We want a remote-control mecha dinosaur for the Christmas toy aisle: a big robot T. rex that a child of six and up can drive around a hard indoor floor. It should drive, and also look as if it steps. It turns its head and swings its tail, roars, answers hand gestures as well as the handset, and breathes cool, lit mist from tap water. Mouth and arms must move too, and stay where they're left. Plan on 50,000 sets a year.

Standing, keep it within 750 mm long, 230 wide and 380 high, and under 1.7 kg with the handset. Nothing in the box may be longer than 480 mm. It should do at least 0.2 m/s, and drive on a 10 degree ramp without falling over. Head at least 20 degrees each way, tail at least 15. It runs on 3.7 V, lasts three quarters of an hour with everything going, and charges from a normal USB-C lead (plug grip up to 12.35 x 6.5 mm). At least 15 ml of water, and spills mustn't kill it. The handset takes two AAA cells and is no wider than 160 mm. EN 71 and EN IEC 62115 apply, so battery doors need a tool and keep their screws. Small trim has to stand a 90 N pull. Kids will grab the wheels, head and tail while it's running, and that mustn't break anything.

We have our own toolroom, moulding presses and assembly lines, with decorating and welding. Around us are the usual suppliers: die casting, turned and pressed metal, springs, rubber, blow moulding, vacuum forming, packaging, circuit boards, motors, batteries and standard hardware.

# The design

**What the toy has to withstand**

With the handset's mass left in for safety, the weight is 1.4 × 9.81 = 14 N. A 10 degree ramp then asks 14 × sin 10° = 2.4 N of the wheels. The other hard cases are a child holding a driven part, water poured beside the filler, and all motors starting at once.

**1. Wheels in the feet, with legs that follow**

Motorised legs would have to bring the weight over one foot, 67 mm sideways, at every step. Four wheels hidden in two feet always stand: 63 mm apart fore and aft, and 134 mm across. To step, one rear wheel drives while the other holds back, and the held leg swings aft on a free hip. A spring brings it home.

A foot fixed to its leg would tilt with it. At 8 degrees one wheel would lift by 63 × tan 8° = 9 mm. So a link runs parallel to the leg, 114 mm between its pins, and keeps the sole flat. It is stamped from 2 mm steel, with both eyes punched in one station to hold that distance.

The front wheels must keep the body straight meanwhile. A step takes an estimated 1.4 N at each driven wheel, so each front wheel needs 1.4 × 134 / 63 / 2 = 1.5 N of side grip under 3.5 N of load. Bare acetal would slide, so they have rubber tyres too.

**2. Foot drive: four spur stages**

A 130-size motor lies across each foot. The stages 8:24, 10:26, 10:26 and 10:30 give 60.8:1.
- Speed: 9,000 / 60.8 = 148 rpm on a 32 mm tyre, or 0.25 m/s.
- Torque: 0.0007 × 60.8 × 0.93⁴ = 0.032 N m, or 2.0 N a wheel and 4.0 N in all, against 2.4 N.

A worm and one spur stage would be shorter. At 50 % yield in the worm, though, both wheels together would give only 2.5 N, which leaves nothing for rolling drag.

The last wheel drives through a sprung tooth clutch that slips at 0.06 N m, so a held wheel doesn't load the teeth further. Gears are module 0.5 in moulded acetal, and the three between motor and wheel axle turn on 2 mm steel pins. Axles are cold-headed.

**3. One motor for head and tail**

Both turn about upright axes, so the motor lifts no weight. It works against friction and inertia only. A second motor would let them move independently, but it would need another gearbox in the torso.

A worm and two spur stages (187:1) turn an upright shaft with two 6 mm cranks. One link goes to an 11 mm lever at the neck, the other to a 14 mm lever at the tail. Each crank's pin moves 6 × sin 50° = 4.6 mm fore and aft, which gives 24.7 degrees at the head and 19 at the tail.

A crank that turned right round would pass dead centre, where no clutch limits the force in a link. This one reverses, and a rib stops it at 50 degrees each way, where its lever arm is still 6 × cos 50° = 3.9 mm. The clutch is the same as in the feet. A cam and switch find the middle. The outer tail joints trail freely.

**4. Jaw and arms by hand**

Tank, mist board and eyes fill the head, so the jaw gets friction instead of a motor. A 2 mm O-ring under each ear is squeezed to 1.6 mm. At each shoulder a 1.5 mm ring is squeezed to 1.1 mm.

**5. Mist without heat**

Boiling off half a gram a minute takes 0.5 × 2,260 / 60 = 19 W, or 5 A at 3.7 V, and that isn't cool. A 16 mm piezo mesh disc takes about 1.5 W. A sprung cotton wick feeds it, and two silicone rings seal it.

The tank holds about 17 ml (33 × 9 × 64 mm inside, less draft). Its filler opens in the floor of a funnel in the crown. A foam ring seals that floor to the tank's lid, so overflow stays in sight. The lid is welded on, the mist board is varnished, and its leads arch over before they reach their plugs.

**6. Skin in screwed halves**

Blow-moulded shells would be light, but can't form the posts, ribs and bearings inside. So body, head, limbs and tail are left and right halves in 1.8 mm ABS, moulded across the seam with 2.5 degrees of draft. At 50,000 a year steel moulds pay. Posts of 5.4 mm take 2.6 mm screws and sit 1 mm deep in the wells opposite, which sets the halves to each other. Armour is screwed on from inside. Hip pivots, cuffs, claws and caps fit both sides.

Lenses and nozzle are polycarbonate. Worm and clutch dogs are PA6, to run against acetal.

**7. Power and wiring**

Motors 1.4 A, head 0.8, sound 0.15, hip lamps 0.09 and logic 0.06 make 2.5 A. Three quarters of an hour needs 1.9 Ah, so the cell is a protected 2,000 mAh pouch rated at 4 A. All motors starting takes an estimated 3.4 A. The cell allows that, and so does the 3 A resettable fuse for a moment, but the power switch is rated at 3 A, so before release it must be stronger, or the motors' current limits lower.

Leg wires pass through the hollow hips, and the head's bundle through the open back of the neck ball. On the main board the leg, gearbox, speaker and head plugs have 4, 5, 2 and 7 ways, so none fits a socket of another kind there.

**Bought in**

Motors, cell, speaker, switches, atomiser disc, wick, O-rings, foam ring, sensor sleeve, pins, screws, nuts, washers, AAA holder and AAA cells.

**Making**

- ABS, PC, acetal and PA6 pieces: injection moulding, with slides only where a hole crosses the draw.
- Tyres, seals, key mat and plug: pressed and cured.
- Leg links: stamped, tumbled and zinc plated.
- Springs: coiled. Boards: machine-placed.

**Assembly and service**

1. Build the three gearboxes, then each leg round its foot.
2. Build the mist unit and lay it in the right half of the head with boards, palate and neck spindle. Close the head, then add jaw and ears.
3. Screw armour, arm and leg to each torso half.
4. Lay the left half in a nest. Add battery bay, switch, gearbox, tail root and head, and screw the links to the cranks.
5. Plug in the right half's leads and close the torso.
6. Fit cell and door. The tail goes in the box loose, and is pinned on at home with a coin and a screwdriver.

A worn cell comes out through the belly door. Each door's screws run in steel nuts, and nylon washers keep them in the door.

**Check against the brief**

- Size: met with the tail straight. 673 of 750 mm long, 204 of 230 wide over the hip lights, 335 of 380 high, and 341 with both legs fully forward. A swung tail reaches further out to the side.
- Longest packed piece: met, about 425 of 480 mm from snout to tail root.
- Mass: about 1.4 kg with handset, an estimate; to be weighed.
- Speed: met by calculation, 0.25 m/s against 0.2.
- Steering: not shown yet. In a turn the front tyres must slide sideways, and 2.0 N at each drive wheel overcomes only 2.0 × 134 / 63 / 2 = 2.1 N of grip at each, while a step needs 1.5. Both figures fall when the wheels are set further apart for the ramp, so the front tyres' material must then be chosen for a grip between them, and tried on hard floors.
- Ramp: force is met, 4.0 N against 2.4. Tipping is missed, and stays to be tested once the feet are changed. With the centre of mass at hip height it needs 151 × tan 10° = 27 mm to the wheels on each side, which leaves a window of only 10 mm, less whatever the legs give on their springs. Nose down, that can be all of it: the slope pushes each leg with 2.4 / 2 = 1.2 N, and 1.4 N swings one in a step. So before release for tooling the front and rear wheels must be set further apart, in longer foot shells, and soles and heels raised to pass both ends of a ramp. Its top alone takes 63 / 2 × sin 5° = 2.7 mm even now, against about 2 under the soles. At its foot the heels, which reach about 70 mm behind the rear wheels, need 70 × tan 10° = 12 mm and have 2.5. Raised that far, they no longer catch a backward tip early, so all this has to be worked out together: first the centre of mass, from weighed parts, and how far the legs give on their springs, then the place of each wheel, and of the gearbox that moves with the rear one. The model doesn't have these changes yet: it still has the 63 mm wheel spacing, the shorter foot shells and the low soles and heels.
- Head and tail: met, 24.7 and 19 degrees against 20 and 15.
- Supply and charging: met; 3.7 V, and a 12.8 × 7.2 mm well for the plug's 12.35 × 6.5.
- Running time: 2.0 / 2.5 = 0.8 h from a new cell; to be tested, since little is left for ageing. If it falls short, cell and bay must grow.
- Water: met, about 17 ml against 15. Spills: to be tested.
- Mouth and arms staying put: to be tested. They rely on the rings' friction, an estimated 0.3 N m at the jaw against 0.02 from its weight.
- Stepping look, roar, hand gestures and mist from hard tap water: to be tested.
- Handset: met, 145 of 160 mm wide, two AAA.
- Battery doors: met. They need a screwdriver, and the screws' 5 mm washers can't pass the doors' 2.9 mm holes. The rest of EN 71 and EN IEC 62115: to be tested.
- 90 N pull: to be tested. The small arm caps are worst, at 90 / 37 mm² = 2.4 MPa on the cement.
- Grabbing: clutches guard all three drives; to be tested.

Known trade-offs: the body leans about 3 degrees in a step. Soles clear the floor by only about 2 mm, so carpet will drag. Moves are timed, without encoders. 
Still open: many shell ribs, as in feet, shins and tail, still have sharp roots. Before tooling they must get the 0.5 mm radius that most in torso and head have, which the drop test will then judge.

design.py (build123d, millimetres) builds the pieces and their assembly, and ends with product, the parts list, where each made piece names the folder of its shop programs. Its other words: bodies: what moves as one, the first standing still; joins: how the copies of a body hold; joints: a tree, each at 0 in the pose drawn; stops: copies that meet at the end of a range; loops: pins that close a linkage; couples: gears, screws, belts and cables; followers: pushed along until they touch; rolls: how it runs on the floor; springs: their two ends; cables: drawn only; order: each copy with the way it comes from, and how far; show: about six seconds of the product at work; along: threaded on before the wire is fixed; beside: lies by the product; yearly: how many are made in a year; spec: the ratings, loads, sizes and flows of such a product; drives: what moves each axis. Part 1 of 5:

FILE: design.py
import math
from collections import namedtuple
from functools import cache

from build123d import *


# The robot faces -y and its left is +x. Shells and what lies in them are drawn in the side view:
# X runs aft, Y up from the floor, and Z out from the seam, which is also the way their moulds open.

# A sculpted half body: its width from the seam, how much of that is rounded shoulder, its corners,
# and its taper (a point where the width holds, then the width's slope along X and Y).
# A corner: its place on the seam, its place on the flat of the side, its rounding (0: a smooth curve), and how lean the shoulder is.
Form = namedtuple("Form", "width shoulder corners taper", defaults=[(0, 0, 0, 0)])

WALL = 1.8
SEAM_DRAFT = 2.5
DRAFT = 0.6  # ribs, bosses and bores
PLAY, PRESS = 0.2, 0.08  # between mouldings: a running fit, a press fit
PANEL_GAP, PANEL = 0.2, 1.3  # armour over a shell: air, thickness
GROOVE_W, GROOVE_DEEP = 0.8, 0.4  # panel lines
LEAD_IN = 0.4  # chamfers on nests, pockets and pegs
CORNER_R, ROOT_R = WALL / 2, 0.5  # inside corners: where walls meet, and at the root of a rib or boss


def slope(degrees):
    return math.tan(math.radians(degrees))


def polar(centre, radius, degrees):
    return (centre[0] + radius * math.cos(math.radians(degrees)), centre[1] + radius * math.sin(math.radians(degrees)))


def around(points):
    return zip([points[-1], *points[:-1]], points, [*points[1:], points[0]])


def moved_in(points, gap):
    """An anticlockwise outline with every side moved inward by gap."""
    out = []
    for before, here, after in around(points):
        a, b = (here - before).normalized(), (after - here).normalized()
        out.append(here + Vector(-a.Y - b.Y, a.X + b.X) * (gap / (1 + a.dot(b))))
    return out


def eased(points, roundings):
    """Spline poles for an outline: a rounded corner gets one more pole on each side."""
    out = []
    for (before, here, after), r in zip(around(points), roundings):
        step = lambda to: here + (to - here) * min(r / (to - here).length, 0.36)
        out += [step(before), here, step(after)] if r else [here]
    return out


@cache
def skin(form, inset=0.0):
    """The solid of a Form: a drafted wall from the seam, then a shoulder that is lofted in cubic patches to the flat of its side.
    inset moves the surface inward, and runs it a little past the seam."""
    roundings = [c[4] for c in form.corners]
    lean = [c[5] for c in form.corners for _ in range(3 if c[4] else 1)]
    rim = eased([Vector(c[:2]) for c in form.corners], roundings)
    flat = moved_in(eased([Vector(c[2:4]) for c in form.corners], roundings), inset / 2)
    x0, y0, along_x, along_y = form.taper
    low, high = form.width - form.shoulder, form.width - inset
    knee = low + 0.68 * (high - low)
    wall = lambda z: moved_in(rim, inset + z * slope(SEAM_DRAFT))
    nets = [wall(low), wall(knee), [p + (q - p) * k for p, q, k in zip(wall(knee), flat, lean)], flat]

    def arcs(poles, z):
        lifted = [Vector(p.X, p.Y, z * (1 + (along_x * (p.X - x0) + along_y * (p.Y - y0)) / form.width)) for p in poles]
        thirds = [(a + (b - a) / 3, b + (a - b) / 3) for _, a, b in around(lifted)]
        return [[(before[1] + here[0]) / 2, *here, (here[1] + after[0]) / 2] for before, here, after in around(thirds)]

    start = -0.5 if inset and inset > -0.5 else 0
    sections = [arcs(wall(start), start), *map(arcs, nets, (low, knee, high - 0.04 * (high - low), high))]
    sides = [Face.make_bezier_surface(rows) for band in (sections[:2], sections[1:]) for rows in zip(*band)]
    ends = [Face(Wire([Edge.make_bezier(*arc) for arc in section])) for section in (sections[0], sections[-1])]
    return Solid(Shell([*ends, *sides]))


def outline(corners, z=0.0, inset=0.0):
    """A closed wire through corners (x, y) or (x, y, radius)."""
    points = [Vector(c[0], c[1], z) for c in corners]
    if sum(a.cross(b).Z for _, a, b in around(points)) < 0:
        return outline(corners[::-1], z, inset)
    runs = []
    for (before, here, after), corner in zip(around(moved_in(points, inset)), corners):
        a, b = (before - here).normalized(), (after - here).normalized()
        if len(corner) < 3:
            runs.append([here])
            continue
        r, half = max(corner[2] + inset * math.copysign(1, a.cross(b).Z), 0.2), math.acos(a.dot(b)) / 2
        reach = min(r / math.tan(half), 0.48 * (before - here).length, 0.48 * (after - here).length)
        runs.append([here + a * reach, here + (a + b).normalized() * (reach * (1 - math.sin(half)) / math.cos(half)), here + b * reach])
    edges = []
    for _, run, after in around(runs):
        if len(run) == 3:
            edges.append(Edge.make_three_point_arc(*run))
        edges.append(Edge.make_line(run[-1], after[0]))
    return Wire(edges)


def slab(corners, z0, z1, draft=0.0, inset=0.0):
    """An outline drawn from z0 to z1, narrowing by the draft as it goes."""
    if not draft:
        return Solid.extrude(Face(outline(corners, z0, inset)), (0, 0, z1 - z0))
    return Solid.make_loft([outline(corners, z0, inset), outline(corners, z1, inset + abs(z1 - z0) * slope(draft))], ruled=True)


def peg(at, d, z0, z1, draft=0.0):
    """A round of diameter d at z0, narrowing by the draft toward z1."""
    plane = Plane((at[0], at[1], z0), (1, 0, 0), (0, 0, 1 if z1 > z0 else -1))
    if not draft:
        return Solid.make_cylinder(d / 2, abs(z1 - z0), plane)
    return Solid.make_cone(d / 2, d / 2 - abs(z1 - z0) * slope(draft), abs(z1 - z0), plane)


def rect(x0, x1, y0, y1, r=0):
    return [(x, y, r)[: 3 if r else 2] for x, y in ((x0, y0), (x1, y0), (x1, y1), (x0, y1))]


def barrel(centre, d, width, edge):
    """A Form that is round in the side view."""
    flat = d - 2 * edge - 2 * width * slope(SEAM_DRAFT)
    return Form(width, edge * 1.3, tuple((*polar(centre, d * 0.523, a), *polar(centre, flat * 0.523, a), 0, 0.4) for a in range(15, 375, 30)))


def turned(at, profile):
    """A solid of revolution about Z through at, from a closed profile of (radius, z) or (radius, z, rounding)."""
    return Solid.revolve(Plane.XZ * Face(outline(profile)), 360, Axis.Z).translate((at[0], at[1], 0))


def sector(at, d, start, end, z0, z1, draft):
    """The part of a round that lies between two angles."""
    return peg(at, d, z0, z1, draft) & slab([at, *(polar(at, 2 * d, a) for a in (start, (start + end) / 2, end))], z0, z1, draft)


def rod(start, end, d):
    """A round bar between two points, which lie in the seam if they have no z."""
    way = Vector(end) - Vector(start)
    return Solid.make_cylinder(d / 2, way.length, Plane(Vector(start), z_dir=way))


def half_rod(start, end, d):
    """The half of such a bar that lies on this side of the seam."""
    way = Vector(end) - Vector(start)
    return Solid.make_cylinder(d / 2, way.length, Plane(Vector(start), Vector(-way.Y, way.X), way), 180)


def stroke(points, width):
    """The outline of a band along a line of points."""
    line = [Vector(p) for p in points]
    ways = [(b - a).normalized() for a, b in zip(line, line[1:])]
    across = [Vector(-a.Y - b.Y, a.X + b.X) * (width / 2 / (1 + a.dot(b))) for a, b in zip([ways[0], *ways], [*ways, ways[-1]])]
    return [(p.X, p.Y) for p in (*(p - n for p, n in zip(line, across)), *[p + n for p, n in zip(line, across)][::-1])]


def turn(points, centre, degrees):
    """Points that are given from a centre, turned about it."""
    c, s = math.cos(math.radians(degrees)), math.sin(math.radians(degrees))
    return [(centre[0] + p[0] * c - p[1] * s, centre[1] + p[0] * s + p[1] * c, *p[2:]) for p in points]


def both_sides(half):
    """A symmetric outline from its half at +X, listed from -Y to +Y."""
    return [*half, *[(-p[0], *p[1:]) for p in half[::-1] if p[0]]]


def other_hand(part):
    return part.mirror(Plane.XY)


SCREW_D, SCREW_L, PILOT, CLEAR_HOLE = 2.6, 8, 2.05, 2.9
SMALL_SCREW_D, SMALL_SCREW_L, SMALL_PILOT, SMALL_CLEAR_HOLE = 2, 6, 1.6, 2.3  # where a piece is too thin for the usual one
POST_MOST = 13
POST_D, WELL_D, WELL_BORE, WELL_FLOOR = 5.4, 8.4, 5.6, 1.6
NEST = 1  # a post's tip sits this deep in the well opposite, and sets the halves to each other
SEAT = NEST + WELL_FLOOR  # of a closing screw's head, from the seam
PANEL_POST = 9  # length of the posts under armour
RIB = 1.2  # at the tip
WEB_T, WEB_PEG, WEB_PEG_HOLE = 2.6, 4, 4.15  # trim on the seam has a web, which hangs on a peg inside the shell
FAR = 60  # past the side of any shell


def height(forms, at, inset=0.0):
    """How far from the seam the skin of these Forms lies at a place."""
    ray = Axis((at[0], at[1], 0), (0, 0, 1))
    return max(p.Z for form in forms for p, _ in shape(form, inset).find_intersection_points(ray))


Ball = namedtuple("Ball", "centre radius")


@cache
def shape(form, inset=0.0):
    if isinstance(form, Form):
        return skin(form, inset)
    radius = form.radius - inset
    return Solid.make_sphere(radius, Plane.XY.shift_origin(form.centre), math.degrees(math.asin(-0.5 / radius)) if inset and inset > -0.5 else 0, 90)


def post(at, tip, d=POST_D, root=FAR):
    """A boss that grows from its tip toward the wall."""
    return peg(at, d, tip, root, -DRAFT)


def pilot(at, tip, floor, d=PILOT):
    """The cored hole in a post."""
    return peg(at, d, tip - 0.2, floor, DRAFT)


def well_bore(at, seat, nest=False, hole=CLEAR_HOLE):
    """What is cored from a screw's well: the way for the head, the hole in the floor, and the nest for the post."""
    under, top = seat - WELL_FLOOR, WELL_BORE / 2 + (FAR - seat) * slope(DRAFT)
    mouth = (WELL_BORE if nest else hole) / 2
    rim, flare = under - NEST, mouth + LEAD_IN + 0.05
    below = [(0, under - 2), *([(flare, under - 2), (flare, rim - 0.05), (mouth, rim + LEAD_IN), (mouth, under), (hole / 2, under)] if nest else [(mouth, under - 2)])]
    return turned(at, [*below, (hole / 2, seat), (WELL_BORE / 2, seat), (top, FAR), (0, FAR)])


def rib(start, end, tip, thick=RIB):
    """A wall that grows from its tip toward the shell."""
    return slab(stroke([start, end], thick), tip, FAR, -DRAFT)


def round_rib(start, end, tip, thick=RIB):
    """A rib with round ends, so that the radius at its root runs all round it."""
    return slab([(*corner, thick / 3) for corner in stroke([start, end], thick)], tip, FAR, -DRAFT)


def joined(first, *others, r=CORNER_R):
    """Ribs and bosses that meet, as one, with a radius up each corner between them."""
    with BuildPart() as whole:
        add(first)
        for other in others:
            add(other)
            fillet([edge for edge in whole.edges(Select.NEW) if edge.length > FAR / 3], r)
    return whole.part


def notch(corners, depth, grow=0.0):
    """An opening that is cut into the seam."""
    return slab(corners, -1, depth + grow, SEAM_DRAFT, -grow - slope(SEAM_DRAFT))


def window(corners, draft=1.0):
    """What an opening through the side takes away."""
    return slab(corners, -1, FAR, -draft)


def from_ahead(corners, y0, y1, draft=1.0, inset=0.0):
    """An outline in the front view, (x, z), drawn from y0 to y1."""
    return Plane.ZY * slab(corners, -y0, -y1, draft, inset)


def from_above(corners, z0, z1, draft=1.0, inset=0.0):
    """An outline in the plan, (x, y), drawn from z0 to z1."""
    return Plane.ZX * slab(corners, z0, z1, draft, inset)


def relief(form, corners, high, z0=-1.0):
    """A raised panel on a Form."""
    return skin(form, -high) & slab(corners, z0, FAR, 1)


def panel_lines(form, lines, lift=0.0):
    """What shallow grooves along these lines take from a Form, or from a panel that stands so high on it."""
    return [slab(stroke(line, GROOVE_W), -0.4, FAR, -0.1) - skin(form, GROOVE_DEEP - lift) for line in lines]


def hollow(forms, inside=(), outside=(), wall=WALL, blended=()):
    """A half shell: its Forms and the reliefs outside, less the room that its bosses and ribs leave. Those that are blended have a radius at their root."""
    with BuildPart() as room:
        for form in forms:
            add(shape(form, wall))
        for feature in blended:
            add(feature, mode=Mode.SUBTRACT)
            fillet([edge for edge in room.edges(Select.NEW) if edge.center().Z > 0], ROOT_R)
        for feature in inside:
            add(feature, mode=Mode.SUBTRACT)
    with BuildPart() as shell:
        for solid in (*map(shape, forms), *outside):
            add(solid)
        add(room.part, mode=Mode.SUBTRACT)
    return shell.part


@cache
def meeting(forms, at):
    """Posts are kept short, so a well reaches this far past the seam to meet its post."""
    return max(0, round(height(forms, at) - POST_MOST))


def closing(forms, places, wells, small=()):
    """For the screws that close two halves: the bosses, what of them passes the seam, and the holes.
    One half has wells, the other posts; forms is the half with the posts. small: more places, for small screws."""
    meets = [(at, meeting(forms, at)) for at in (*places, *small)]
    if wells:
        holes = [well_bore(at, SEAT - z, True, SMALL_CLEAR_HOLE if at in small else CLEAR_HOLE) for at, z in meets]
        return [post(at, -z, WELL_D) if z else post(at, -0.6, WELL_D) for at, z in meets], [post(at, -z, WELL_D, 0) for at, z in meets if z], holes
    holes = [pilot(at, z - NEST, max(height(forms, at, WALL) - 0.3, SMALL_SCREW_L - SEAT + 0.55), SMALL_PILOT if at in small else PILOT) for at, z in meets]
    return [post(at, z - NEST) for at, z in meets], [post(at, -NEST, root=0) for at, z in meets if not z], holes


def cradle(x0, x1, y0, y1, half, grip=3.0, centre=(0, 0), degrees=0.0, over=2.5, sets=None, r=CORNER_R):
    """Ribs, crossed unless sets of their lines are given, and the pocket in them for one side of a block that the two halves shut in."""
    middle, tip, block = (y0 + y1) / 2, half - grip, turn(rect(x0, x1, y0, y1), centre, degrees)
    uprights = [x0 + (x1 - x0) / 4, x1 - (x1 - x0) / 4] if x1 - x0 > 20 else [(x0 + x1) / 2]
    sets = sets or [[[(x0 - over, middle), (x1 + over, middle)], *([(x, y0 - over), (x, y1 + over)] for x in uprights)]]
    pocket = slab(block, tip - 0.5, half + 0.1, inset=-0.12) + slab(block, tip - LEAD_IN, tip + 2 * LEAD_IN, 45, -2.5 * LEAD_IN - 0.12)
    return [joined(*(round_rib(*turn(line, centre, degrees), tip) for line in lines), r=r) for lines in sets], [pocket]


def peg_roots(pegs, webs, gusset=9, thick=RIB):
    """The posts that carry these pegs, each with a gusset in line with its web, against a push on the trim."""
    tip, ways = WEB_T / 2 + PLAY, [(Vector(end) - Vector(start)).normalized() * gusset for start, end, _ in webs]
    return [joined(post(at, tip, WEB_PEG + 0.8), round_rib(at, (at[0] + way.X, at[1] + way.Y), tip + 1, thick)) for at, way in zip(pegs, ways)]


def finished(shell, tips, cuts, notches=(), pegs=()):
    """A shell with the bosses that pass its seam, its holes, its openings, and the pegs for its trim."""
    with BuildPart() as half:
        add(shell)
        if tips:
            add(tips)
        for tools in (cuts, [notch(*n) for n in notches]):
            if tools:
                add(tools, mode=Mode.SUBTRACT)
        for at in pegs:
            add([post(at, LEAD_IN - WEB_T / 2, WEB_PEG, WEB_T), peg(at, WEB_PEG, LEAD_IN - WEB_T / 2, -WEB_T / 2, 45)])
    return half.part


@cache
def panel_seat(form, at):
    """Where the post of an armour panel ends, in its well in the shell."""
    return round(height([form], at) - PANEL_POST)


def panel_wells(form, places):
    """The bosses and holes in a shell for the screws that hold its armour from inside."""
    seats = [(at, panel_seat(form, at)) for at in places]
    return [post(at, z - WELL_FLOOR, WELL_D) for at, z in seats], [well_bore(at, z) for at, z in seats]


def armour(form, corners, places, outside=(), rooms=(), start=-1.0):
    """A panel that lies on a Form, within an outline, with posts for screws."""
    seats = [(at, panel_seat(form, at)) for at in places]
    with BuildPart() as under:
        add(shape(form, -PANEL_GAP))
        for room in rooms:
            add(room)
        add([post(at, z) for at, z in seats], mode=Mode.SUBTRACT)
    with BuildPart() as panel:
        add(shape(form, -PANEL_GAP - PANEL))
        add(slab(corners, start, FAR, 1), mode=Mode.INTERSECT)
        for solid in outside:
            add(solid)
        add(under.part, mode=Mode.SUBTRACT)
        add([pilot(at, z, z + PANEL_POST - 1) for at, z in seats], mode=Mode.SUBTRACT)
    return panel.part


def web(root, tip, width):
    """Half of the web under a piece of trim."""
    way = (Vector(tip) - Vector(root)).normalized()
    across, thin = Vector(-way.Y, way.X), (Vector(tip) - Vector(root)).length * slope(DRAFT)
    ends = [Wire.make_polygon([Vector(at) + across * (s * (width / 2 - t)) + Vector(0, 0, z)
        for s, z in ((-1, -1), (1, -1), (1, WEB_T / 2 - t), (-1, WEB_T / 2 - t))]) for at, t in ((root, 0), (tip, thin))]
    return Solid.make_loft(ends, ruled=True)


def seam_trim(outer, under, within, webs, pegs):
    """A piece of trim that fills an opening across the seam, from its half: the outer solids less those under it, and webs that end within it."""
    with BuildPart() as trim:
        for solid in outer:
            add(solid)
        for solid in under:
            add(solid, mode=Mode.SUBTRACT)
        add([web(*w) & within for w in webs])
        add([peg(at, WEB_PEG_HOLE, -2, 2) for at in pegs], mode=Mode.SUBTRACT)
        split(bisect_by=Plane.XY)
        mirror(about=Plane.XY)
    return trim.part


# Axes
LEG_X = 67
HIP, ANKLE, LEG_SWING, STRIDE = (5, 151), (45, 44), 12, 8
ARM_X = 58
SHOULDER, ELBOW = (-54, 192), (-63, 158)
NECK, NECK_R, NECK_SWING = (-83, 217.5), 33, 25
JAW_HINGE = (-132, 253)
EYE = (-160, 287)

HEAD = Form(40, 38, (
    (-236, 261, -194, 265, 7, 0.45), (-200, 257, -182, 260.5, 0, 0.05), (-152, 255.5, -152, 258.5, 0, 0.05), (-103, 253, -120, 259, 10, 0.4),
    (-96, 285, -119, 281, 0, 0.45), (-107, 315, -127, 299, 0, 0.45), (-137, 331, -145, 310, 0, 0.35), (-176, 330, -170, 311, 0, 0.3),
    (-192, 309, -182, 301, 5, 0.3), (-212, 310, -187, 292, 0, 0.55), (-231, 298, -191, 283, 0, 0.55), (-238, 278, -194, 274, 0, 0.5)))
THROAT = Form(39, 7, (
    (-146, 249, -141, 251, 0, 0.4), (-139, 239.5, -135.5, 244.5, 5, 0.4), (-106, 239.5, -118, 244.5, 6, 0.4), (-107, 270, -121, 265, 6, 0.4),
    (-146, 270, -141, 265, 6, 0.4)))
NAPE = Form(19, 16, (
    (-112, 216, -109, 227, 6, 0.3), (-95, 221, -105, 229, 6, 0.3), (-101, 247, -109.5, 246, 0, 0.3), (-105, 268, -112, 258, 5, 0.3),
    (-126, 264, -119, 256, 5, 0.3), (-118, 238, -113, 240, 0, 0.3)))
TORSO = Form(44, 40, (
    (-80, 134, -52, 156, 10, 0.35), (-56, 119, -40, 142, 0, 0.35), (-28, 104, -20, 128, 12, 0.3), (32, 103, 22, 126, 14, 0.3), (85, 120, 48, 138, 0, 0.45),
    (172, 144, 66, 155, 8, 0.7), (172, 184, 66, 176, 8, 0.7), (100, 207, 48, 195, 0, 0.5), (52, 232, 26, 209, 0, 0.45), (5, 241, -4, 219, 0, 0.35),
    (-36, 246, -36, 225, 0, 0.3),
    (-62, 253, -56, 228, 0, 0.35), (-86, 256, -74, 228, 9, 0.35), (-93, 200, -74, 203, 0, 0.15), (-96, 170, -66, 178, 10, 0.3)))
HUMP = Form(30, 12, (
    (20, 220, 26, 226, 6, 0.3), (112, 184, 84, 202, 8, 0.3), (96, 212, 78, 213, 8, 0.3), (44, 253, 40, 244, 10, 0.4), (23, 255, 29, 246, 5, 0.4)))
PAULDRON = Form(52, 24, ((-80, 220, -62, 225, 6, 0.6), (-28, 220, -35, 225, 6, 0.2), (-28, 246, -35, 232, 6, 0.7), (-77, 249, -61, 233, 8, 0.7)))
THIGH_RIM = (
    (-19, 86, -7, 108, 7, 0.55), (-2, 88, 1, 108, 6, 0.5), (14, 107, 12, 116, 0, 0.3), (40, 116, 31, 122, 8, 0.3), (51, 150, 42, 150, 0, 0.4),
    (44, 185, 34, 177, 0, 0.4),
    (16, 203, 12, 189, 0, 0.4), (-22, 202, -13, 188, 11, 0.4), (-33, 178, -23, 172, 0, 0.45), (-44, 146, -30, 148, 12, 0.55), (-34, 112, -18, 123, 0, 0.55))
THIGH_OUT, THIGH_IN = Form(28, 22, THIGH_RIM), Form(21, 13, THIGH_RIM)
SHIN = Form(15.5, 10, (
    (38, 30, 41, 37, 0, 0.4), (57, 33, 52, 39, 0, 0.4), (57, 54, 51, 52, 0, 0.4), (49, 72, 43, 70, 0, 0.4), (48, 91, 41, 88, 6, 0.4),
    (34, 107, 28, 104, 8, 0.4), (32, 142, 26, 136, 6, 0.4),
    (-26, 134, -19, 128, 6, 0.4), (-23, 101, -16, 105, 6, 0.4), (-6, 86, 1, 90, 0, 0.4), (2, 73, 10, 77, 6, 0.4), (20, 62, 24, 67, 0, 0.4),
    (32, 46, 37, 49, 0, 0.4)), (0, 85, 0, 0.08))
CUFF = Form(20.5, 12, ((-3, 44, 9, 50, 6, 0.45), (53, 44, 45, 50, 6, 0.4), (53, 104, 45, 98, 6, 0.4), (-3, 104, 9, 98, 6, 0.45)))
FOOT = Form(28, 15, (
    (-60, 8, -56, 12, 5, 0.1), (-28, 2.5, -28, 6, 10, 0.05), (54, 2, 50, 5.5, 5, 0.05), (54, 51, 50, 44, 6, 0.2), (2, 51, 2, 38, 0, 0.5),
    (-34, 49, -32, 35, 0, 0.5), (-60, 45, -56, 38, 6, 0.15)))
FOOT_COLLAR = Form(17, 10, ((-1, 42, 7, 47, 5, 0.4), (44, 42, 38, 47, 5, 0.3), (44, 70, 38, 64, 5, 0.3), (2, 66, 10, 60, 5, 0.4)))  # upright, so that the cuff swings over it
ANKLE_BARREL = barrel(ANKLE, 34, 30, 2)
HEEL = Form(24, 6, ((54.3, 2.5, 58.5, 6.5, 4, 0.3), (97, 2.5, 93, 6.5, 4, 0.3), (97, 16, 93, 14, 4, 0.3), (75, 41, 73, 37, 5, 0.3), (63, 42, 67, 37.5, 4, 0.3),
    (60, 31, 64, 29, 0, 0.3), (54.3, 26, 58.5, 24, 4, 0.3)))
HEEL_TONGUE = Form(19, 4, ((41, 8, 44.5, 11.5, 4, 0.4), (64, 8, 60.5, 11.5, 4, 0.4), (64, 23, 60.5, 19.5, 4, 0.4), (41, 23, 44.5, 19.5, 4, 0.4)))
UPPER_ARM = Form(11.5, 10, (
    (-74, 143, -68, 151, 0, 0.4), (-52, 143, -57, 151, 0, 0.4), (-46, 162, -54, 163, 0, 0.4), (-39, 188, -47, 188, 0, 0.4), (-41, 207, -49, 198, 0, 0.45),
    (-60, 213, -57, 201, 0, 0.45),
    (-74, 199, -64, 195, 0, 0.4), (-77, 180, -68, 180, 0, 0.4), (-78, 160, -71, 161, 0, 0.4)))
FOREARM = Form(9.5, 8, ((-100, 150, -95, 156, 5, 0.4), (-66, 147, -71, 154, 5, 0.4), (-66, 169, -71, 162, 5, 0.4), (-100, 169, -95, 163, 5, 0.4)))
WRIST = barrel((-102, 160), 23, 11, 4)
HAND = Form(5.4, 2.6, (
    (-143, 145, -141.2, 147, 2, 0.4), (-135, 145, -136.6, 147, 2, 0.4), (-131, 157, -132.6, 158.8, 2, 0.4), (-104, 153, -106, 155, 2, 0.4),
    (-104, 167, -106, 165, 2, 0.4), (-118, 168, -119.2, 166, 2, 0.4),
    (-121, 178, -122.6, 176, 3, 0.4), (-134, 179, -133, 177, 3, 0.4), (-144, 166, -142, 165, 3, 0.4)))
TAIL_TIP = Form(13.5, 10, (
    (272, 144, 278, 153, 5, 0.4), (304, 143, 304, 152, 8, 0.4), (336, 143, 333, 152, 0, 0.4), (375, 156, 369, 163, 12, 0.4), (411, 194, 398, 189, 6, 0.4),
    (397, 204, 391, 195, 5, 0.4), (341, 187, 341, 180, 6, 0.4),
    (315, 188, 319, 180, 6, 0.4), (307, 171.5, 311, 164, 5, 0.4), (272, 171.5, 278, 163, 5, 0.4)), (310, 160, -0.04, 0))
FIN = Form(5.5, 3.2, ((338, 170, 340.5, 172.5, 4, 0.4), (374, 170, 373, 172.5, 8, 0.4), (412, 196, 410, 198, 6, 0.4), (440.5, 222.5, 431, 219, 8, 0.4),
    (380, 217, 381, 214.3, 14, 0.4), (338, 201, 340.5, 199.3, 4, 0.4)))


JAW = Form(38, 13, (
    (-220, 212, -203, 217, 5, 0.35), (-207, 200.5, -199, 212.5, 6, 0.35), (-160, 211, -160, 220, 0, 0.3), (-124, 221, -130, 228, 6, 0.3),
    (-124, 262, -130, 256, 6, 0.3), (-221, 246, -204, 242, 6, 0.35)), (-140, 230, 0.16, 0))


WHEEL, WHEEL_D, WHEEL_W = (24, 16), 32, 12
FREE_WHEEL, FREE_WHEEL_D, FREE_WHEEL_W = (-39, 14.5), 29, 10
FOOT_SCREWS = [(-30, 41)]
FOOT_ARCH = [(-16, 4), (52, 4), (52, 22, 6), (34, 28, 30), (-2, 26, 22), (-16, 16, 8)]
FOOT_STUD, FOOT_STUD_D = (-20, 12.5), 13
CLAW_FACE, CLAW_HALF, CLAW_LOW, CLAW_HIGH, CLAW_MIDDLE_HIGH = -59, 23, 11.5, 38, 42
CLAW_BRIM, CLAW_EDGE = (-55.6, -54), 1.4
HEEL_PEG, HEEL_PEG_D, HEEL_PEG_TIP, HEEL_SCREWS = (48, 15.5), 6.5, 15.5, [(86, 14)]
HEEL_ROOM, HEEL_TIE = HEEL_TONGUE.width + 0.25, 5
CASE_EARS, CASE_EAR_Z, CASE_PIN_D = [(-23.5, 28), (37.5, 29)], 9.6, 3
LINK_ARM, LINK_ANGLE, LINK_Z, LINK_T = 19, 198, 2.7, 2  # the parallel link's pins, from hip and ankle
LINK_TOP, LINK_FOOT = polar(HIP, LINK_ARM, LINK_ANGLE), polar(ANKLE, LINK_ARM, LINK_ANGLE)
LINK_L, LINK_LEAN = math.dist(HIP, ANKLE), math.degrees(math.atan2(ANKLE[0] - HIP[0], HIP[1] - ANKLE[1]))
PIN_D, PIN_L, PIN_HOLE = 2, 16, 2.1
ANKLE_PEG_D, ANKLE_CAP_D, ANKLE_CAP_STEM, ANKLE_SHOULDER = 13, 23, 14, 13.2
COLLAR_TOP = [(-12, 59), (26, 61), (31, 68), (50, 68), (50, 80), (-12, 80)]
FOOT_NOTCHES = [
    (rect(-68, -55, CLAW_LOW - 1.3, CLAW_HIGH + 1.3), CLAW_HALF + 0.4), (rect(-68, -55, 30, CLAW_MIDDLE_HIGH + 0.6), 6.6),  # claws
    (rect(WHEEL[0] - 13, WHEEL[0] + 13, -2, 7), WHEEL_W / 2 + 1.5),
    (turn([(-14.5, -17), (13, -17), (13, -4.9), (-5, -4.9), (-14.5, -2.5)], FREE_WHEEL, 0), FREE_WHEEL_W / 2 + 1.5),
    (rect(49, 58, 7.7, 23.3), HEEL_ROOM), ([(20, 47), (63, 53), (63, 74), (20, 74)], 14.9)]  # heel, shin
FOOT_FORMS = (FOOT, FOOT_COLLAR, ANKLE_BARREL)


@cache
def foot(inner):
    """A foot half; the screws go in from the inner one."""
    bosses, tips, holes = closing(FOOT_FORMS, FOOT_SCREWS, inner)
    side, hub, face = FOOT.width, FREE_WHEEL_W / 2 + 0.5, ANKLE_BARREL.width
    r, stem = ANKLE_PEG_D / 2, ANKLE_CAP_STEM / 2
    bosses += [turned(ANKLE, [(0, 4), (r - 0.4, 4), (r, 4.4), (r + 0.09, ANKLE_SHOULDER), (stem + 1.4, ANKLE_SHOULDER), (stem + 2, FAR), (0, FAR)])]
    holes += [turned(ANKLE, [(0, 6.6), (r - 1.6, 6.6), (r - 1.5, ANKLE_SHOULDER + 1.6), (stem - 0.2, ANKLE_SHOULDER + 1.6), (stem, face - 2.6), (stem, FAR),
        (0, FAR)])]
    if inner:
        bosses += [post(ANKLE, -0.6, WELL_D, 5), post(FREE_WHEEL, hub, WELL_D)]
        holes += [well_bore(ANKLE, SEAT, nest=True), well_bore(FREE_WHEEL, hub + SEAT, nest=True)]
    else:
        bosses += [post(ANKLE, -NEST, root=5), post(FREE_WHEEL, -hub - NEST),
            rib((FREE_WHEEL[0] - 4.5, FREE_WHEEL[1]), (FREE_WHEEL[0] + 4.5, FREE_WHEEL[1]), hub)]
        tips += [post(ANKLE, -NEST, root=0), post(FREE_WHEEL, -hub - NEST, root=0)]
        holes += [pilot(ANKLE, -NEST, 8), pilot(FREE_WHEEL, -hub - NEST, hub + 2)]
    bosses += [post(at, CASE_EAR_Z + 0.1, 5.8) for at in CASE_EARS] + [post(LINK_FOOT, LINK_Z + LINK_T + PLAY, 4.2)]
    # The heel's peg is a tube. An upright rib and a tie to the back wall carry it as far as the side of the heel's tongue
    bosses += [rib((HEEL_PEG[0], 3), (HEEL_PEG[0], 27), HEEL_ROOM), rib(HEEL_PEG, (HEEL_PEG[0] + HEEL_PEG_D, HEEL_PEG[1]), HEEL_ROOM, HEEL_TIE)]
    bosses += [rib(*turn([(0, -7), (0, up)], LINK_FOOT, LINK_LEAN), tip) for up, tip in ((7.5, WHEEL_W / 2 + 0.7), (17, SHIN.width))]  # from the link's boss up to the roof
    bosses += [rib((y, 14), (y, 34), CLAW_HALF + 0.5) for y in (CLAW_BRIM[0] - 0.7, CLAW_BRIM[1] + 0.7)]
    holes += [peg(at, CASE_PIN_D + 0.25, CASE_EAR_Z, side - WALL - 1, DRAFT) for at in CASE_EARS] + [peg(LINK_FOOT, PIN_HOLE, 0, PIN_L / 2 + 0.3)]
    trim = [relief(FOOT, FOOT_ARCH, 0.8, 18), peg(FOOT_STUD, FOOT_STUD_D, side - 1, side + 1.6, 12), peg(FOOT_STUD, 7, side, side + 2.2, 12),
            turned(ANKLE, [(ANKLE_CAP_D / 2 + 0.2, face - 0.5), (14.5, face - 0.5), (13.6, face + 1.3), (ANKLE_CAP_D / 2 + 0.4, face + 1.3)])]
    with BuildPart() as half:
        add(finished(hollow(FOOT_FORMS, bosses, trim), tips, [*holes, window(COLLAR_TOP)], FOOT_NOTCHES))
        add(post(HEEL_PEG, HEEL_PEG_TIP, HEEL_PEG_D, side - WALL + 0.3))
        add(peg(HEEL_PEG, HEEL_PEG_D - 3, HEEL_PEG_TIP - 0.5, side - WALL - 0.3, DRAFT), mode=Mode.SUBTRACT)
    return half.part


def make_left_foot_outer():
    return foot(False)


def make_left_foot_inner():
    return other_hand(foot(True))


def make_right_foot_outer():
    return other_hand(foot(False))


def make_right_foot_inner():
    return foot(True)


HEEL_FORMS = (HEEL, HEEL_TONGUE)


@cache
def heel(inner):
    bosses, tips, holes = closing(HEEL_FORMS, HEEL_SCREWS, inner)
    return finished(hollow(HEEL_FORMS, bosses), tips, [*holes, peg(HEEL_PEG, HEEL_PEG_D + 0.3, 10, FAR)])


def make_left_heel_outer():
    return heel(False)


def make_left_heel_inner():
    return other_hand(heel(True))


def make_right_heel_outer():
    return other_hand(heel(False))


def make_right_heel_inner():
    return heel(True)


# Shins and their cuffs
SHIN_SCREWS, CUFF_SCREWS = [(10, 85.5)], [(35, 81)]
CUFF_PEG, CUFF_PEG_TIP = (21, 74), 12.5  # a hollow peg in the shin's wall keeps each cuff from turning on its screw
KNEE_SCREWS = [(-13, 109), (19, 121.5)]  # the thigh's lower screws, whose bosses carry the shin
SHIN_TOP = [(-32, 117), (12, 128.2), (42, 128.2), (42, 150), (-32, 150)]
SHIN_NOTCHES = [([(10, 62), (30, 40), (35, 50), (34, 62), (15, 72)], 7)]  # for the link and the wires
CUFF_EDGE = [(-9, 62), (0, 61, 10), (14, 56.2, 5), (24, 56.4, 4), (28, 69, 8), (46, 79, 4), (60, 80), (60, 91), (31, 93, 6), (24, 84, 10), (5, 72, 5), (-9, 74)]


@cache
def shin(inner):
    bosses, tips, holes = closing((SHIN,), SHIN_SCREWS, inner)
    wells, bores = panel_wells(SHIN, CUFF_SCREWS)
    bosses += [*wells, post(ANKLE, 6, ANKLE_PEG_D + 3.4)]
    holes += [*bores, peg(ANKLE, ANKLE_PEG_D + 0.25, 0, FAR, -DRAFT), *(peg(at, WELL_D + 0.85 if inner else POST_D + 0.4, 1, FAR) for at in KNEE_SCREWS)]
    holes += [peg(CUFF_PEG, POST_D + 0.3, CUFF_PEG_TIP - 1, FAR, -DRAFT)]
    return finished(hollow([SHIN], bosses), tips, [*holes, window(SHIN_TOP)], SHIN_NOTCHES)


def make_left_shin_outer():
    return shin(False)


def make_left_shin_inner():
    return other_hand(shin(True))


def make_right_shin_outer():
    return other_hand(shin(False))


def make_right_shin_inner():
    return shin(True)


@cache
def make_cuff_left():
    """Both legs take the same two halves."""
    at, seat, floor = CUFF_SCREWS[0], panel_seat(SHIN, CUFF_SCREWS[0]), CUFF.width - WALL - 0.3
    with BuildPart() as half:
        add(hollow([CUFF], [post(at, seat), post(CUFF_PEG, CUFF_PEG_TIP + LEAD_IN)]))
        add(slab(CUFF_EDGE, -1, FAR, 1), mode=Mode.INTERSECT)
        add(peg(CUFF_PEG, POST_D, CUFF_PEG_TIP + LEAD_IN, CUFF_PEG_TIP, 45))
        add([pilot(at, seat, floor), pilot(CUFF_PEG, CUFF_PEG_TIP, floor)], mode=Mode.SUBTRACT)
    return half.part


def make_cuff_right():
    return other_hand(make_cuff_left())


THIGH_SCREWS = [*KNEE_SCREWS, (38, 165), (-16, 191)]
THIGH_ARMOUR_SCREWS = [(-35.5, 151), (18, 192)]
THIGH_ARMOUR = [(-54, 143), (-33, 144, 5), (-30, 164, 20), (-19, 181, 20), (3, 187, 24), (22, 183, 20), (35, 172), (56, 178), (40, 212), (-3, 212),
    (-7, 197, 4), (-22, 187, 14), (-30, 175), (-33, 181, 3), (-46, 183)]
KNEE_PAD = [(-44, 184), (-32, 182, 3), (-29.5, 177), (-22.5, 188, 14), (-8, 197.5, 4), (-4.5, 210), (-40, 210)]
THIGH_CREST = rect(1, 19, 199, 212)
KNEE_GAP = [(-12, 80), (44, 100), (37, 121), (27, 119), (19, 116), (8, 108.5), (-7, 95.5), (-12, 93)]  # the shin comes out here
KNEE_BRACE = [(9, 113, 2), (27, 121, 2), (27, 130, 3), (9, 130, 3)]
THIGH_NOTCHES = [(KNEE_GAP, SHIN.width + 3.1)]
HIP_TUBE_D, HIP_FLANGE_T, HIP_TAB_HALF, HIP_SEAT_X = 22, 2.5, 15.5, 38
HIP_SPRING_R, HIP_SPRING_L, HIP_SPRING_D = 24, 20, 6
HIP_KEY_W, HIP_KEY_H = 3.6, 3
HIP_TURN = LINK_ANGLE - 180  # of the pivot, whose spring tab lies square to the link's arm
HIP_STOPS = [turn(rect(s * (HIP_TAB_HALF + 0.05), s * (HIP_TAB_HALF + 2.2), 17, 23, 0.4), HIP, HIP_TURN - s * LEG_SWING) for s in (1, -1)]
HIP_STOP_WEBS = [[[(52, 175)]], [[(-47, 157)], [(-32, 143), (-46, 140)]]]  # from each stop to the wall; the last bends round the armour's screw
LAMP_R, LAMP_HOLE = 10, 5  # four lamps on this radius shine through the wall
LAMP_POST, LAMP_FLOOR = 3, 1.2  # the cap's post goes in this deep, and stands on this floor
LAMP_KEY = (11.2, 14.5)  # a rib between these radii lies in a notch of the board, and keeps the lamps behind their holes
BOARD_T = 1.6
BEZEL_D, BEZEL_PEG_R, HIP_CAP_SEAT = 60, 22, 4.8
HIP_PIVOT_SCREWS, HIP_SPRING_WIRE = [(0, -7), (0, 7)], 0.7


def lamp_seat(at, face):
    """The boss, key and holes for a lamp board inside a wall and its lens outside."""
    seat = face - LAMP_POST - LAMP_FLOOR
    return [post(at, seat, 7.6), rib(*(polar(at, r, 90) for r in LAMP_KEY), seat - BOARD_T - 0.4)], [well_bore(at, face - LAMP_POST),
        *(peg(polar(at, LAMP_R, a), LAMP_HOLE, face - 2.5, FAR) for a in range(45, 360, 90))]


def hip_stop(s, stop, webs):
    """The block that ends a leg's swing one way, with its webs."""
    root = turn([(s * (HIP_TAB_HALF + 1.3), 20)], HIP, HIP_TURN - s * LEG_SWING)
    return joined(slab(stop, -HIP_FLANGE_T / 2, FAR, -DRAFT), *(slab([(*c, 5) for c in stroke(root + way, RIB)], 0.5, FAR, -DRAFT) for way in webs))


@cache
def thigh(inner):
    form = THIGH_IN if inner else THIGH_OUT
    roots, tips, holes = closing((THIGH_OUT,), THIGH_SCREWS, inner)
    bosses, bores = panel_wells(form, THIGH_ARMOUR_SCREWS)
    tip, long, wide = HIP_FLANGE_T / 2 + PLAY, HIP_SPRING_L / 2, HIP_SPRING_D / 2 + 0.15
    pocket = turn(rect(-long, long, HIP_SPRING_R - wide, HIP_SPRING_R + wide), HIP, HIP_TURN)  # for the spring: a ramp at its mouth, and a rib for a floor
    with BuildPart() as room:
        add(slab([(*corner, CORNER_R) for corner in pocket], 0, form.width - WALL, DRAFT))
        add(rib(*turn([(-long - 1, HIP_SPRING_R), (long + 1, HIP_SPRING_R)], HIP, HIP_TURN), wide + 0.1), mode=Mode.SUBTRACT)
        fillet([edge for edge in room.edges(Select.NEW) if edge.bounding_box().size.Z > 1], ROOT_R + 0.1)
        fillet(room.edges().group_by(Axis.Z)[-1], ROOT_R)
        add(slab(pocket, tip - LEAD_IN, tip + 2 * LEAD_IN, 45, -2 * LEAD_IN))
    roots += [slab([(*corner, CORNER_R) for corner in pocket], tip, FAR, -DRAFT, -RIB - PLAY)]
    holes += [*bores, room.part]
    trim = [relief(form, KNEE_PAD, 1.6)]
    if inner:
        roots += [post(HIP, tip, HIP_TUBE_D + 3), *map(hip_stop, (1, -1), HIP_STOPS, HIP_STOP_WEBS)]
        tips += [slab(stop, -HIP_FLANGE_T / 2, 0, -DRAFT) for stop in HIP_STOPS]
        trim += [peg(HIP, HIP_TUBE_D + 5, form.width - 1, LEG_X - TORSO.width - PLAY, 5), relief(form, KNEE_BRACE, 0.9, 12)]
        holes += [peg(HIP, HIP_TUBE_D + 0.35, 0, FAR, DRAFT), window(KNEE_GAP)]
    else:
        seat, openings = lamp_seat(HIP, form.width)
        bosses += seat + roots
        holes += [*openings, *(peg(polar(HIP, BEZEL_PEG_R, a), 3.2, form.width - 2.5, FAR) for a in (0, 180))]
    return finished(hollow([form], bosses, trim, blended=roots if inner else ()), tips, holes, [] if inner else THIGH_NOTCHES)


def make_left_thigh_outer():
    return thigh(False)


def make_left_thigh_inner():
    return other_hand(thigh(True))


def make_right_thigh_outer():
    return other_hand(thigh(False))


def make_right_thigh_inner():
    return thigh(True)


@cache
def thigh_armour(inner):
    form = THIGH_IN if inner else THIGH_OUT
    crest = skin(form, -3) & slab(THIGH_CREST, -1, 3 if inner else 11, 6)
    return finished(armour(form, THIGH_ARMOUR, THIGH_ARMOUR_SCREWS, [crest]), [], [peg(THIGH_SCREWS[3], WELL_BORE + 0.8, 5, FAR, -DRAFT)] if inner else [])


def make_left_thigh_armour_outer():
    return thigh_armour(False)


def make_left_thigh_armour_inner():
    return other_hand(thigh_armour(True))


def make_right_thigh_armour_outer():
    return other_hand(thigh_armour(False))


def make_right_thigh_armour_inner():
    return thigh_armour(True)


def hip_keys(at, degrees, z0, z1, play=0.0):
    """Four keys in the torso's socket, which take the pivot's torque."""
    key = rect(HIP_TUBE_D / 2 - 2.6, HIP_TUBE_D / 2 + 1, -HIP_KEY_W / 2 - play, HIP_KEY_W / 2 + play)
    return [slab(turn(key, at, degrees + a), z0, z1, SEAM_DRAFT) for a in range(45, 360, 90)]


def make_hip_pivot():
    """Fixed to the torso. Z points out from the leg's middle; the two pins make it fit either side."""
    half, inner_end = HIP_FLANGE_T / 2, HIP_SEAT_X - LEG_X
    flange = both_sides([(0, -15), (9, -15, 6), (LINK_ARM + 5, -4, 4), (LINK_ARM + 5, 4, 4), (HIP_TAB_HALF, 12, 3), (HIP_TAB_HALF, HIP_SPRING_R + 7.5, 2),
        (0, HIP_SPRING_R + 7.5)])
    opening = rect(-HIP_SPRING_L / 2, HIP_SPRING_L / 2, HIP_SPRING_R - 5.2, HIP_SPRING_R + 4.5)
    with BuildPart() as pivot:
        add(slab([c for c in flange if c[0]], -half, half))
        add(peg((0, 0), HIP_TUBE_D, -half, inner_end, DRAFT))
        add(peg((0, 0), HIP_TUBE_D - 3.4, half + 1, inner_end - 1, DRAFT), mode=Mode.SUBTRACT)
        for at in HIP_PIVOT_SCREWS:
            add(peg(at, POST_D, inner_end, inner_end + 8, DRAFT))
            add(peg(at, PILOT, inner_end + 9, inner_end - 1, DRAFT), mode=Mode.SUBTRACT)
        for at in ((-LINK_ARM, 0), (LINK_ARM, 0)):
            add([peg(at, POST_D + 2, 0, LINK_Z - 0.1), peg(at, POST_D, 0, LINK_Z + LINK_T + PLAY, DRAFT)])
            add(peg(at, PILOT, 6, -2, DRAFT), mode=Mode.SUBTRACT)
        add([slab(opening, -2, 2), slab(opening, half - 1, half + 0.1, -35)], mode=Mode.SUBTRACT)  # the spring goes in squeezed, down the ramps
        add(hip_keys((0, 0), 0, inner_end - 0.5, inner_end + HIP_KEY_H + PLAY, 0.1), mode=Mode.SUBTRACT)
    return pivot.part


LINK_BOW, LINK_KNEE, LINK_W = 10.6, 49, 7.4
LINK_EYES = [((0, 0), PIN_D + 0.15), ((0, LINK_L), POST_D + 0.15)]
LINK_EDGE = [*turn([(-4.1, -4.1, 3.5), (4.1, -4.1, 3.5)], (0, 0), -12), (LINK_BOW + LINK_W / 2, LINK_KNEE, 20),
    *turn([(5.8, 5.8, 5), (-5.8, 5.8, 5)], (0, LINK_L), 9), (LINK_BOW - LINK_W / 2, LINK_KNEE, 20)]


def make_leg_link():
    """Steel, since it holds the body level. Y runs from the foot's pin to the hip's; it is bowed aft, to pass the shin's screw."""
    with BuildPart() as bar:
        add(slab(LINK_EDGE, 0, LINK_T))
        add([peg(at, bore, -1, LINK_T + 1) for at, bore in LINK_EYES], mode=Mode.SUBTRACT)
    return bar.part


def make_hip_spring():
    return coil(HIP_SPRING_D, HIP_SPRING_WIRE, HIP_SPRING_L)


def coil(outer, wire, length):
    with BuildPart() as spring:
        with BuildSketch():
            Circle(outer / 2)
            Circle(outer / 2 - wire, mode=Mode.SUBTRACT)
        extrude(amount=length)
    return spring.part


def make_claws():
    """Three hollow claws on a back plate. X runs across the foot, Y up, and Z forward from the foot's face."""
    def claw(x, width, top, length, inset):
        root = -WALL - 1 if inset else -0.5
        side = [(root, CLAW_LOW + 0.4 + inset), (length - inset, CLAW_LOW + 1.8 + inset, 1 if inset else 2), (length - 1.2 - inset, top - 3 - inset, 12 - inset),
            (root, top - inset)]
        solid = Plane.ZY * slab(side, -40, 40) & slab(rect(x - width / 2 + inset, x + width / 2 - inset, 0, 60), -WALL - 2, length + 1, 1)
        rims = [edge for edge in solid.edges() if abs(edge.center().X - x) > width / 4 and edge.center().Z > 1]
        return solid.solid().fillet(inset / 2 or CLAW_EDGE, rims)

    front, back = (CLAW_FACE - y for y in CLAW_BRIM)
    plate = both_sides([(CLAW_HALF, CLAW_LOW, 1.5), (CLAW_HALF, CLAW_HIGH, 1.5), (6.2, CLAW_HIGH), (6.2, CLAW_MIDDLE_HIGH)])
    claws = [(-17, 11.6, CLAW_HIGH - 0.2, 23), (0, 12.2, CLAW_MIDDLE_HIGH - 0.2, 27), (17, 11.6, CLAW_HIGH - 0.2, 23)]
    with BuildPart() as recess:
        add(slab([(x, y, 0.2 if y == CLAW_HIGH and abs(x) < CLAW_HALF else 2.6) for x, y, *_ in plate], back - 1, -WALL, DRAFT, 1.5))
        fillet(recess.edges().group_by(Axis.Z)[-1], CORNER_R - 0.1)
    with BuildPart() as block:
        add(slab(plate, back, 0, DRAFT, -0.08))
        add(slab(rect(-CLAW_HALF - 2.3, CLAW_HALF + 2.3, 16, 32), back, front))
        add([claw(*c, 0) for c in claws])
        add(recess.part, mode=Mode.SUBTRACT)
        add([claw(*c, 1.6) for c in claws], mode=Mode.SUBTRACT)
    return block.part


def round_cap(d, high, stem, deep, dish=0.0):
    """A cap with a stem that is cemented into a bore; large stems are hollow."""
    r, s = d / 2, stem / 2 - 0.05
    top = [(r, high, min(high - 0.4, 1.6)), *([(dish + 0.6, high), (dish, high - 0.5), (0, high - 0.5)] if dish else [(0, high)])]
    below = [(0, 0), (s - 1.4, 0), (s - 1.3, -deep)] if stem > 6 else [(0, -deep)]
    return turned((0, 0), [*below, (s - 0.3, -deep), (s, 0.4 - deep), (s, 0), (r, 0), *top])


def make_ankle_cap():
    with BuildPart() as cap:
        add(round_cap(ANKLE_CAP_D, 1.7, ANKLE_CAP_STEM, 3, dish=4))
    return cap.part


def make_hip_bezel():
    """A rim and four spokes that frame the light."""
    r = BEZEL_D / 2
    with BuildPart() as bezel:
        add(turned((0, 0), [(r - 7, 0), (r, 0), (r - 0.4, 3.4, 1.5), (r - 3.2, 3.4), (r - 3.3, 1.2), (r - 7, 1.2)]))
        add(peg((0, 0), 14, 0, 1.2))
        for a in range(0, 360, 90):
            add(slab(turn([(5, -1.6), (r - 5, -4), (r - 5, 4), (5, 1.6)], (0, 0), a), 0, 1.2))
        add([peg(polar((0, 0), BEZEL_PEG_R, a), 3, 0.5, -2.2) for a in (0, 180)])
        add(peg((0, 0), WELL_BORE + 0.2, -1, 2), mode=Mode.SUBTRACT)
    return bezel.part


def make_hip_lens():
    r = BEZEL_D / 2 - 3.7
    with BuildPart() as lens:
        add(turned((0, 0), [(r - 1.5, 1.2), (r, 1.2), (r - 0.2, 4.6, 2.5), (17, 5.7, 60), (7.5, 5.9), (7.4, HIP_CAP_SEAT), (2.9, HIP_CAP_SEAT),
            (2.9, HIP_CAP_SEAT - 1.3), (8.3, HIP_CAP_SEAT - 1.3), (9.3, 4.5), (17, 4.3, 60), (r - 1.6, 3.3, 1.2)]))
        for a in range(45, 360, 90):  # inside it, a raised arc and spoke catch the light of each lamp
            add(sector((0, 0), 45, a - 28, a + 28, 4.6, 3, 1) - peg((0, 0), 36, 4.7, 2.9, -1))
            add(slab(turn(rect(11, 18.6, -1, 1), (0, 0), a), 4.9, 3.4, 1))
    return lens.part


def lamp_cap(profile, seat):
    """The centre of a light, whose post draws lens, wall and lamp board together."""
    with BuildPart() as cap:
        add(turned((0, 0), [(0, -LAMP_POST), (POST_D / 2, -LAMP_POST), (POST_D / 2 + 0.09, seat), *profile]))
        add(pilot((0, 0), -LAMP_POST, seat), mode=Mode.SUBTRACT)
    return cap.part


def make_hip_cap():
    return lamp_cap([(7, HIP_CAP_SEAT), (6.9, 6.6, 1.2), (0, 6.8)], HIP_CAP_SEAT)


# Gears and the two kinds of gearbox
MODULE, PRESSURE, SHIFT, BACKLASH = 0.5, 20, 0.4, 0.05
MOTOR_TEETH, PINION_TEETH, FIRST_TEETH, IDLER_TEETH, OUTPUT_TEETH = 8, 10, 24, 26, 30
GEAR_T, GEAR_H, GEAR_BOSS = 2, 6.5, 4.05  # a wheel; wheel and pinion together; the bosses that they run between
OUTPUT_FACE, OUTPUT_WEB = 3.3, 1.8  # the last wheel is wider, with a recess for its clutch
CLUTCH_RIDGE = 0.6  # the last wheel gives way by this much when its clutch slips, and has 0.9 of room

SHAFT_D, SHAFT_STEP_D, COLLAR_D, COLLAR_T = 3, 3.5, 5.8, 0.8  # the last wheel runs on the step, and the dog is pressed home on it
SHAFT_SQUARE = 2.2
DOG_D, DOG_T, CLUTCH_SPRING_D, CLUTCH_WIRE, CLUTCH_SPRING_L = 8.6, 2.3, 5, 0.6, 9.4
CASE_WALL = 1.5
MOTOR_D, MOTOR_FLATS, MOTOR_BODY, MOTOR_CAP, MOTOR_TABS = 20.1, 15.1, 25, 5, 3  # a 130 can
MOTOR_SHAFT, MOTOR_SHAFT_L, MOTOR_BOSS, MOTOR_BOSS_H, MOTOR_TAB_X = 2, 9, 6.1, 1.6, 6.6


def centres(a, b):
    return MODULE * (a + b) / 2


def meshed(angle, teeth, toward, other_teeth):
    """How a gear stands to mesh with one that stands at angle, and sees it toward that direction."""
    return toward + 180 + (180 + (toward - angle) * teeth) / other_teeth


def gear_face(teeth):
    """Involute teeth. Pinions are shifted out and have stub tips; wheels are shifted in by as much."""
    shift, addendum = (SHIFT, 0.8) if teeth < 17 else (-SHIFT, 1)
    pitch, alpha = MODULE * teeth / 2, math.radians(PRESSURE)
    base, tip, root = pitch * math.cos(alpha), pitch + MODULE * (addendum + shift), pitch - MODULE * (1.25 - shift)
    involute = lambda a: math.tan(a) - a
    at_base = (MODULE * (math.pi / 2 + 2 * shift * math.tan(alpha)) - BACKLASH) / (2 * pitch) + involute(alpha)
    half = lambda r: math.degrees(at_base - involute(math.acos(min(base / r, 1))))
    radii, edges = (base, (base + tip) / 2, tip), []
    for k in range(teeth):
        a = 360 * k / teeth
        up, down = ([polar((0, 0), r, a + s * half(r)) for r in radii] for s in (-1, 1))
        foot, heel_, next_foot = (polar((0, 0), root, b) for b in (a - half(base), a + half(base), a + 360 / teeth - half(base)))
        edges += [Edge.make_line(foot, up[0]), Edge.make_three_point_arc(*up), Edge.make_line(up[2], down[2]), Edge.make_three_point_arc(*down[::-1]),
            Edge.make_line(down[0], heel_), Edge.make_line(heel_, next_foot)]
    return Face(Wire(edges))


def double_gear(teeth):
    with BuildPart() as gear:
        extrude(gear_face(teeth), GEAR_T, dir=(0, 0, 1))
        extrude(gear_face(PINION_TEETH), GEAR_H, dir=(0, 0, 1))
        add(peg((0, 0), PIN_HOLE, -1, GEAR_H + 1), mode=Mode.SUBTRACT)
    return gear.part


def make_first_gear():
    return double_gear(FIRST_TEETH)


def make_idler_gear():
    return double_gear(IDLER_TEETH)


def blind_bore(shaft, deep, lead_in):
    """For a press fit that stops on the shaft's end. Its mouth lies at 0."""
    r = (shaft - PRESS) / 2
    return turned((0, 0), [(0, -0.1), (r + lead_in, -0.1), (r + lead_in, 0), (r, 2 * lead_in), (r, deep), (0, deep)])


def make_motor_pinion():
    deep = FOOT_PLATE + MOTOR_SHAFT_L - FOOT_LEVELS[-1]
    with BuildPart() as pinion:
        extrude(gear_face(MOTOR_TEETH), deep + 1, dir=(0, 0, 1))
        add(blind_bore(MOTOR_SHAFT, deep, 0.12), mode=Mode.SUBTRACT)
    return pinion.part


def clutch_teeth(z, grow=0.0):
    """Four radial ridges, which ride out of their grooves when the output is forced."""
    ridge = Plane.YZ.offset(2.2 - grow) * slab([(-0.8 - grow, z - 0.3), (0.8 + grow, z - 0.3), (0.8 + grow, z), (0.2 + grow, z + CLUTCH_RIDGE + grow),
        (-0.2 - grow, z + CLUTCH_RIDGE + grow), (-0.8 - grow, z)], 0, 2 + 8 * grow)
    return [ridge.rotate(Axis.Z, a) for a in range(0, 360, 90)]


def make_output_gear():
    with BuildPart() as gear:
        extrude(gear_face(OUTPUT_TEETH), OUTPUT_FACE, dir=(0, 0, 1))
        add([peg((0, 0), DOG_D + 0.8, OUTPUT_WEB, OUTPUT_FACE), peg((0, 0), SHAFT_STEP_D + 0.12, -1, OUTPUT_FACE)], mode=Mode.SUBTRACT)
        add(clutch_teeth(OUTPUT_WEB))
    return gear.part


def make_clutch_dog():
    with BuildPart() as dog:
        add(peg((0, 0), DOG_D, 0, DOG_T))
        add([*clutch_teeth(0, 0.03), peg((0, 0), SHAFT_D - PRESS, -1, DOG_T + 1)], mode=Mode.SUBTRACT)
    return dog.part


def make_clutch_spring():
    return coil(CLUTCH_SPRING_D, CLUTCH_WIRE, CLUTCH_SPRING_L)


def shaft_profile(start, end, collar):
    r, step, seat, shoulder = SHAFT_D / 2, SHAFT_STEP_D / 2, collar + COLLAR_T, collar + COLLAR_T + CLUTCH_SPRING_L + OUTPUT_WEB
    return [(0, start), (r - 0.3, start), (r, start + 0.3), (r, collar), (COLLAR_D / 2, collar), (COLLAR_D / 2, seat), (step, seat), (step, shoulder),
        (r, shoulder), (r, end - 0.3), (r - 0.3, end), (0, end)]


def make_motor():
    """The shaft points along +Z from the can's face; the flats face Y."""
    with BuildPart() as motor:
        for inset, z0, z1 in ((0, MOTOR_CAP - MOTOR_BODY, 0), (0.5, -MOTOR_BODY, MOTOR_CAP - MOTOR_BODY)):
            with BuildSketch(Plane.XY.offset(z0)):
                Circle(MOTOR_D / 2 - inset)
                Rectangle(MOTOR_D + 1, MOTOR_FLATS - 2 * inset, mode=Mode.INTERSECT)
            extrude(amount=z1 - z0)
        fillet(motor.faces().sort_by(Axis.Z)[-1].edges(), 0.9)
        add(peg((0, 0), MOTOR_BOSS, -MOTOR_BODY - MOTOR_TABS / 2, MOTOR_BOSS_H))
        add(peg((0, 0), MOTOR_SHAFT + 0.04, -2.6, 2), mode=Mode.SUBTRACT)
        add([slab(rect(x - 0.2, x + 0.2, -1, 1), -MOTOR_BODY - MOTOR_TABS, -MOTOR_BODY) for x in (-MOTOR_TAB_X, MOTOR_TAB_X)])
    return motor.part


def make_motor_shaft():
    with BuildPart() as shaft:
        add(peg((0, 0), MOTOR_SHAFT, -2.5, MOTOR_SHAFT_L))
        chamfer(shaft.edges().group_by(Axis.Z)[-1], 0.2)
    return shaft.part


def pin_hole(at, floor, mouth):
    return peg(at, PIN_D + 0.05, floor, mouth, -DRAFT)


def make_gear_pin():
    with BuildPart() as pin:
        add(peg((0, 0), PIN_D, 0, PIN_L))
        chamfer(pin.edges().filter_by(GeomType.CIRCLE), 0.2)
    return pin.part


def tub(room, floor):
    """A gear case's room, with a radius round its floor, which lies at that height."""
    with BuildPart() as rounded:
        add(room)
        fillet(rounded.edges().filter_by_position(Axis.Z, floor - 0.01, floor + 0.01), CASE_WALL / 2)
    return rounded.part


# The foot's gearbox, in the side view. From the wheel to the motor: direction of each next axle, and the teeth that mesh there
FOOT_STAGES = [(150, OUTPUT_TEETH, PINION_TEETH), (190, IDLER_TEETH, PINION_TEETH), (155, IDLER_TEETH, PINION_TEETH), (185, FIRST_TEETH, MOTOR_TEETH)]
FOOT_AXLES, FOOT_PHASES = [WHEEL], [0]
for toward, wheel_teeth, pinion_teeth in FOOT_STAGES:
    FOOT_AXLES.append(polar(FOOT_AXLES[-1], centres(wheel_teeth, pinion_teeth), toward))
    FOOT_PHASES.append(meshed(FOOT_PHASES[-1], wheel_teeth, toward, pinion_teeth))
FOOT_RATIO = math.prod(a / b for _, a, b in FOOT_STAGES)
FOOT_LEVELS = [18.5, 15.6, 13, 10.4, 9]  # the underside of each gear
FOOT_PLATE, FOOT_FLOOR, FOOT_LID = 6.6, 8.1, 22.8
FOOT_CASE = [(-19, 12, 5), (-2, 6.2, 5), (34, 6.2, 8), (34, 22, 5), (22, 30, 5), (8, 35, 5), (-19, 35, 5)]
FOOT_CASE_SCREWS = [(6, 30), (1, 11)]
MOTOR_HOOK_W, MOTOR_BARB, HOOK_LEAN, HOOK_WINDOW = 6.4, 1.2, 0.25, 7.5  # the window starts this far from the motor's axis


def motor_hooks():
    """For each of the two arms that snap over the motor: which way it lies, and the window under its barb."""
    at, r = FOOT_AXLES[-1], MOTOR_D / 2 + 0.05
    return [(s, rect(at[0] - MOTOR_HOOK_W / 2, at[0] + MOTOR_HOOK_W / 2, *sorted((at[1] + s * HOOK_WINDOW, at[1] + s * (r + HOOK_LEAN))))) for s in (1, -1)]


def hook_sides():
    x = FOOT_AXLES[-1][0]
    return slab(rect(x - MOTOR_HOOK_W / 2, x + MOTOR_HOOK_W / 2, 0, 50), FOOT_PLATE + 1, FOOT_PLATE - MOTOR_BODY - 3.1, SEAM_DRAFT)
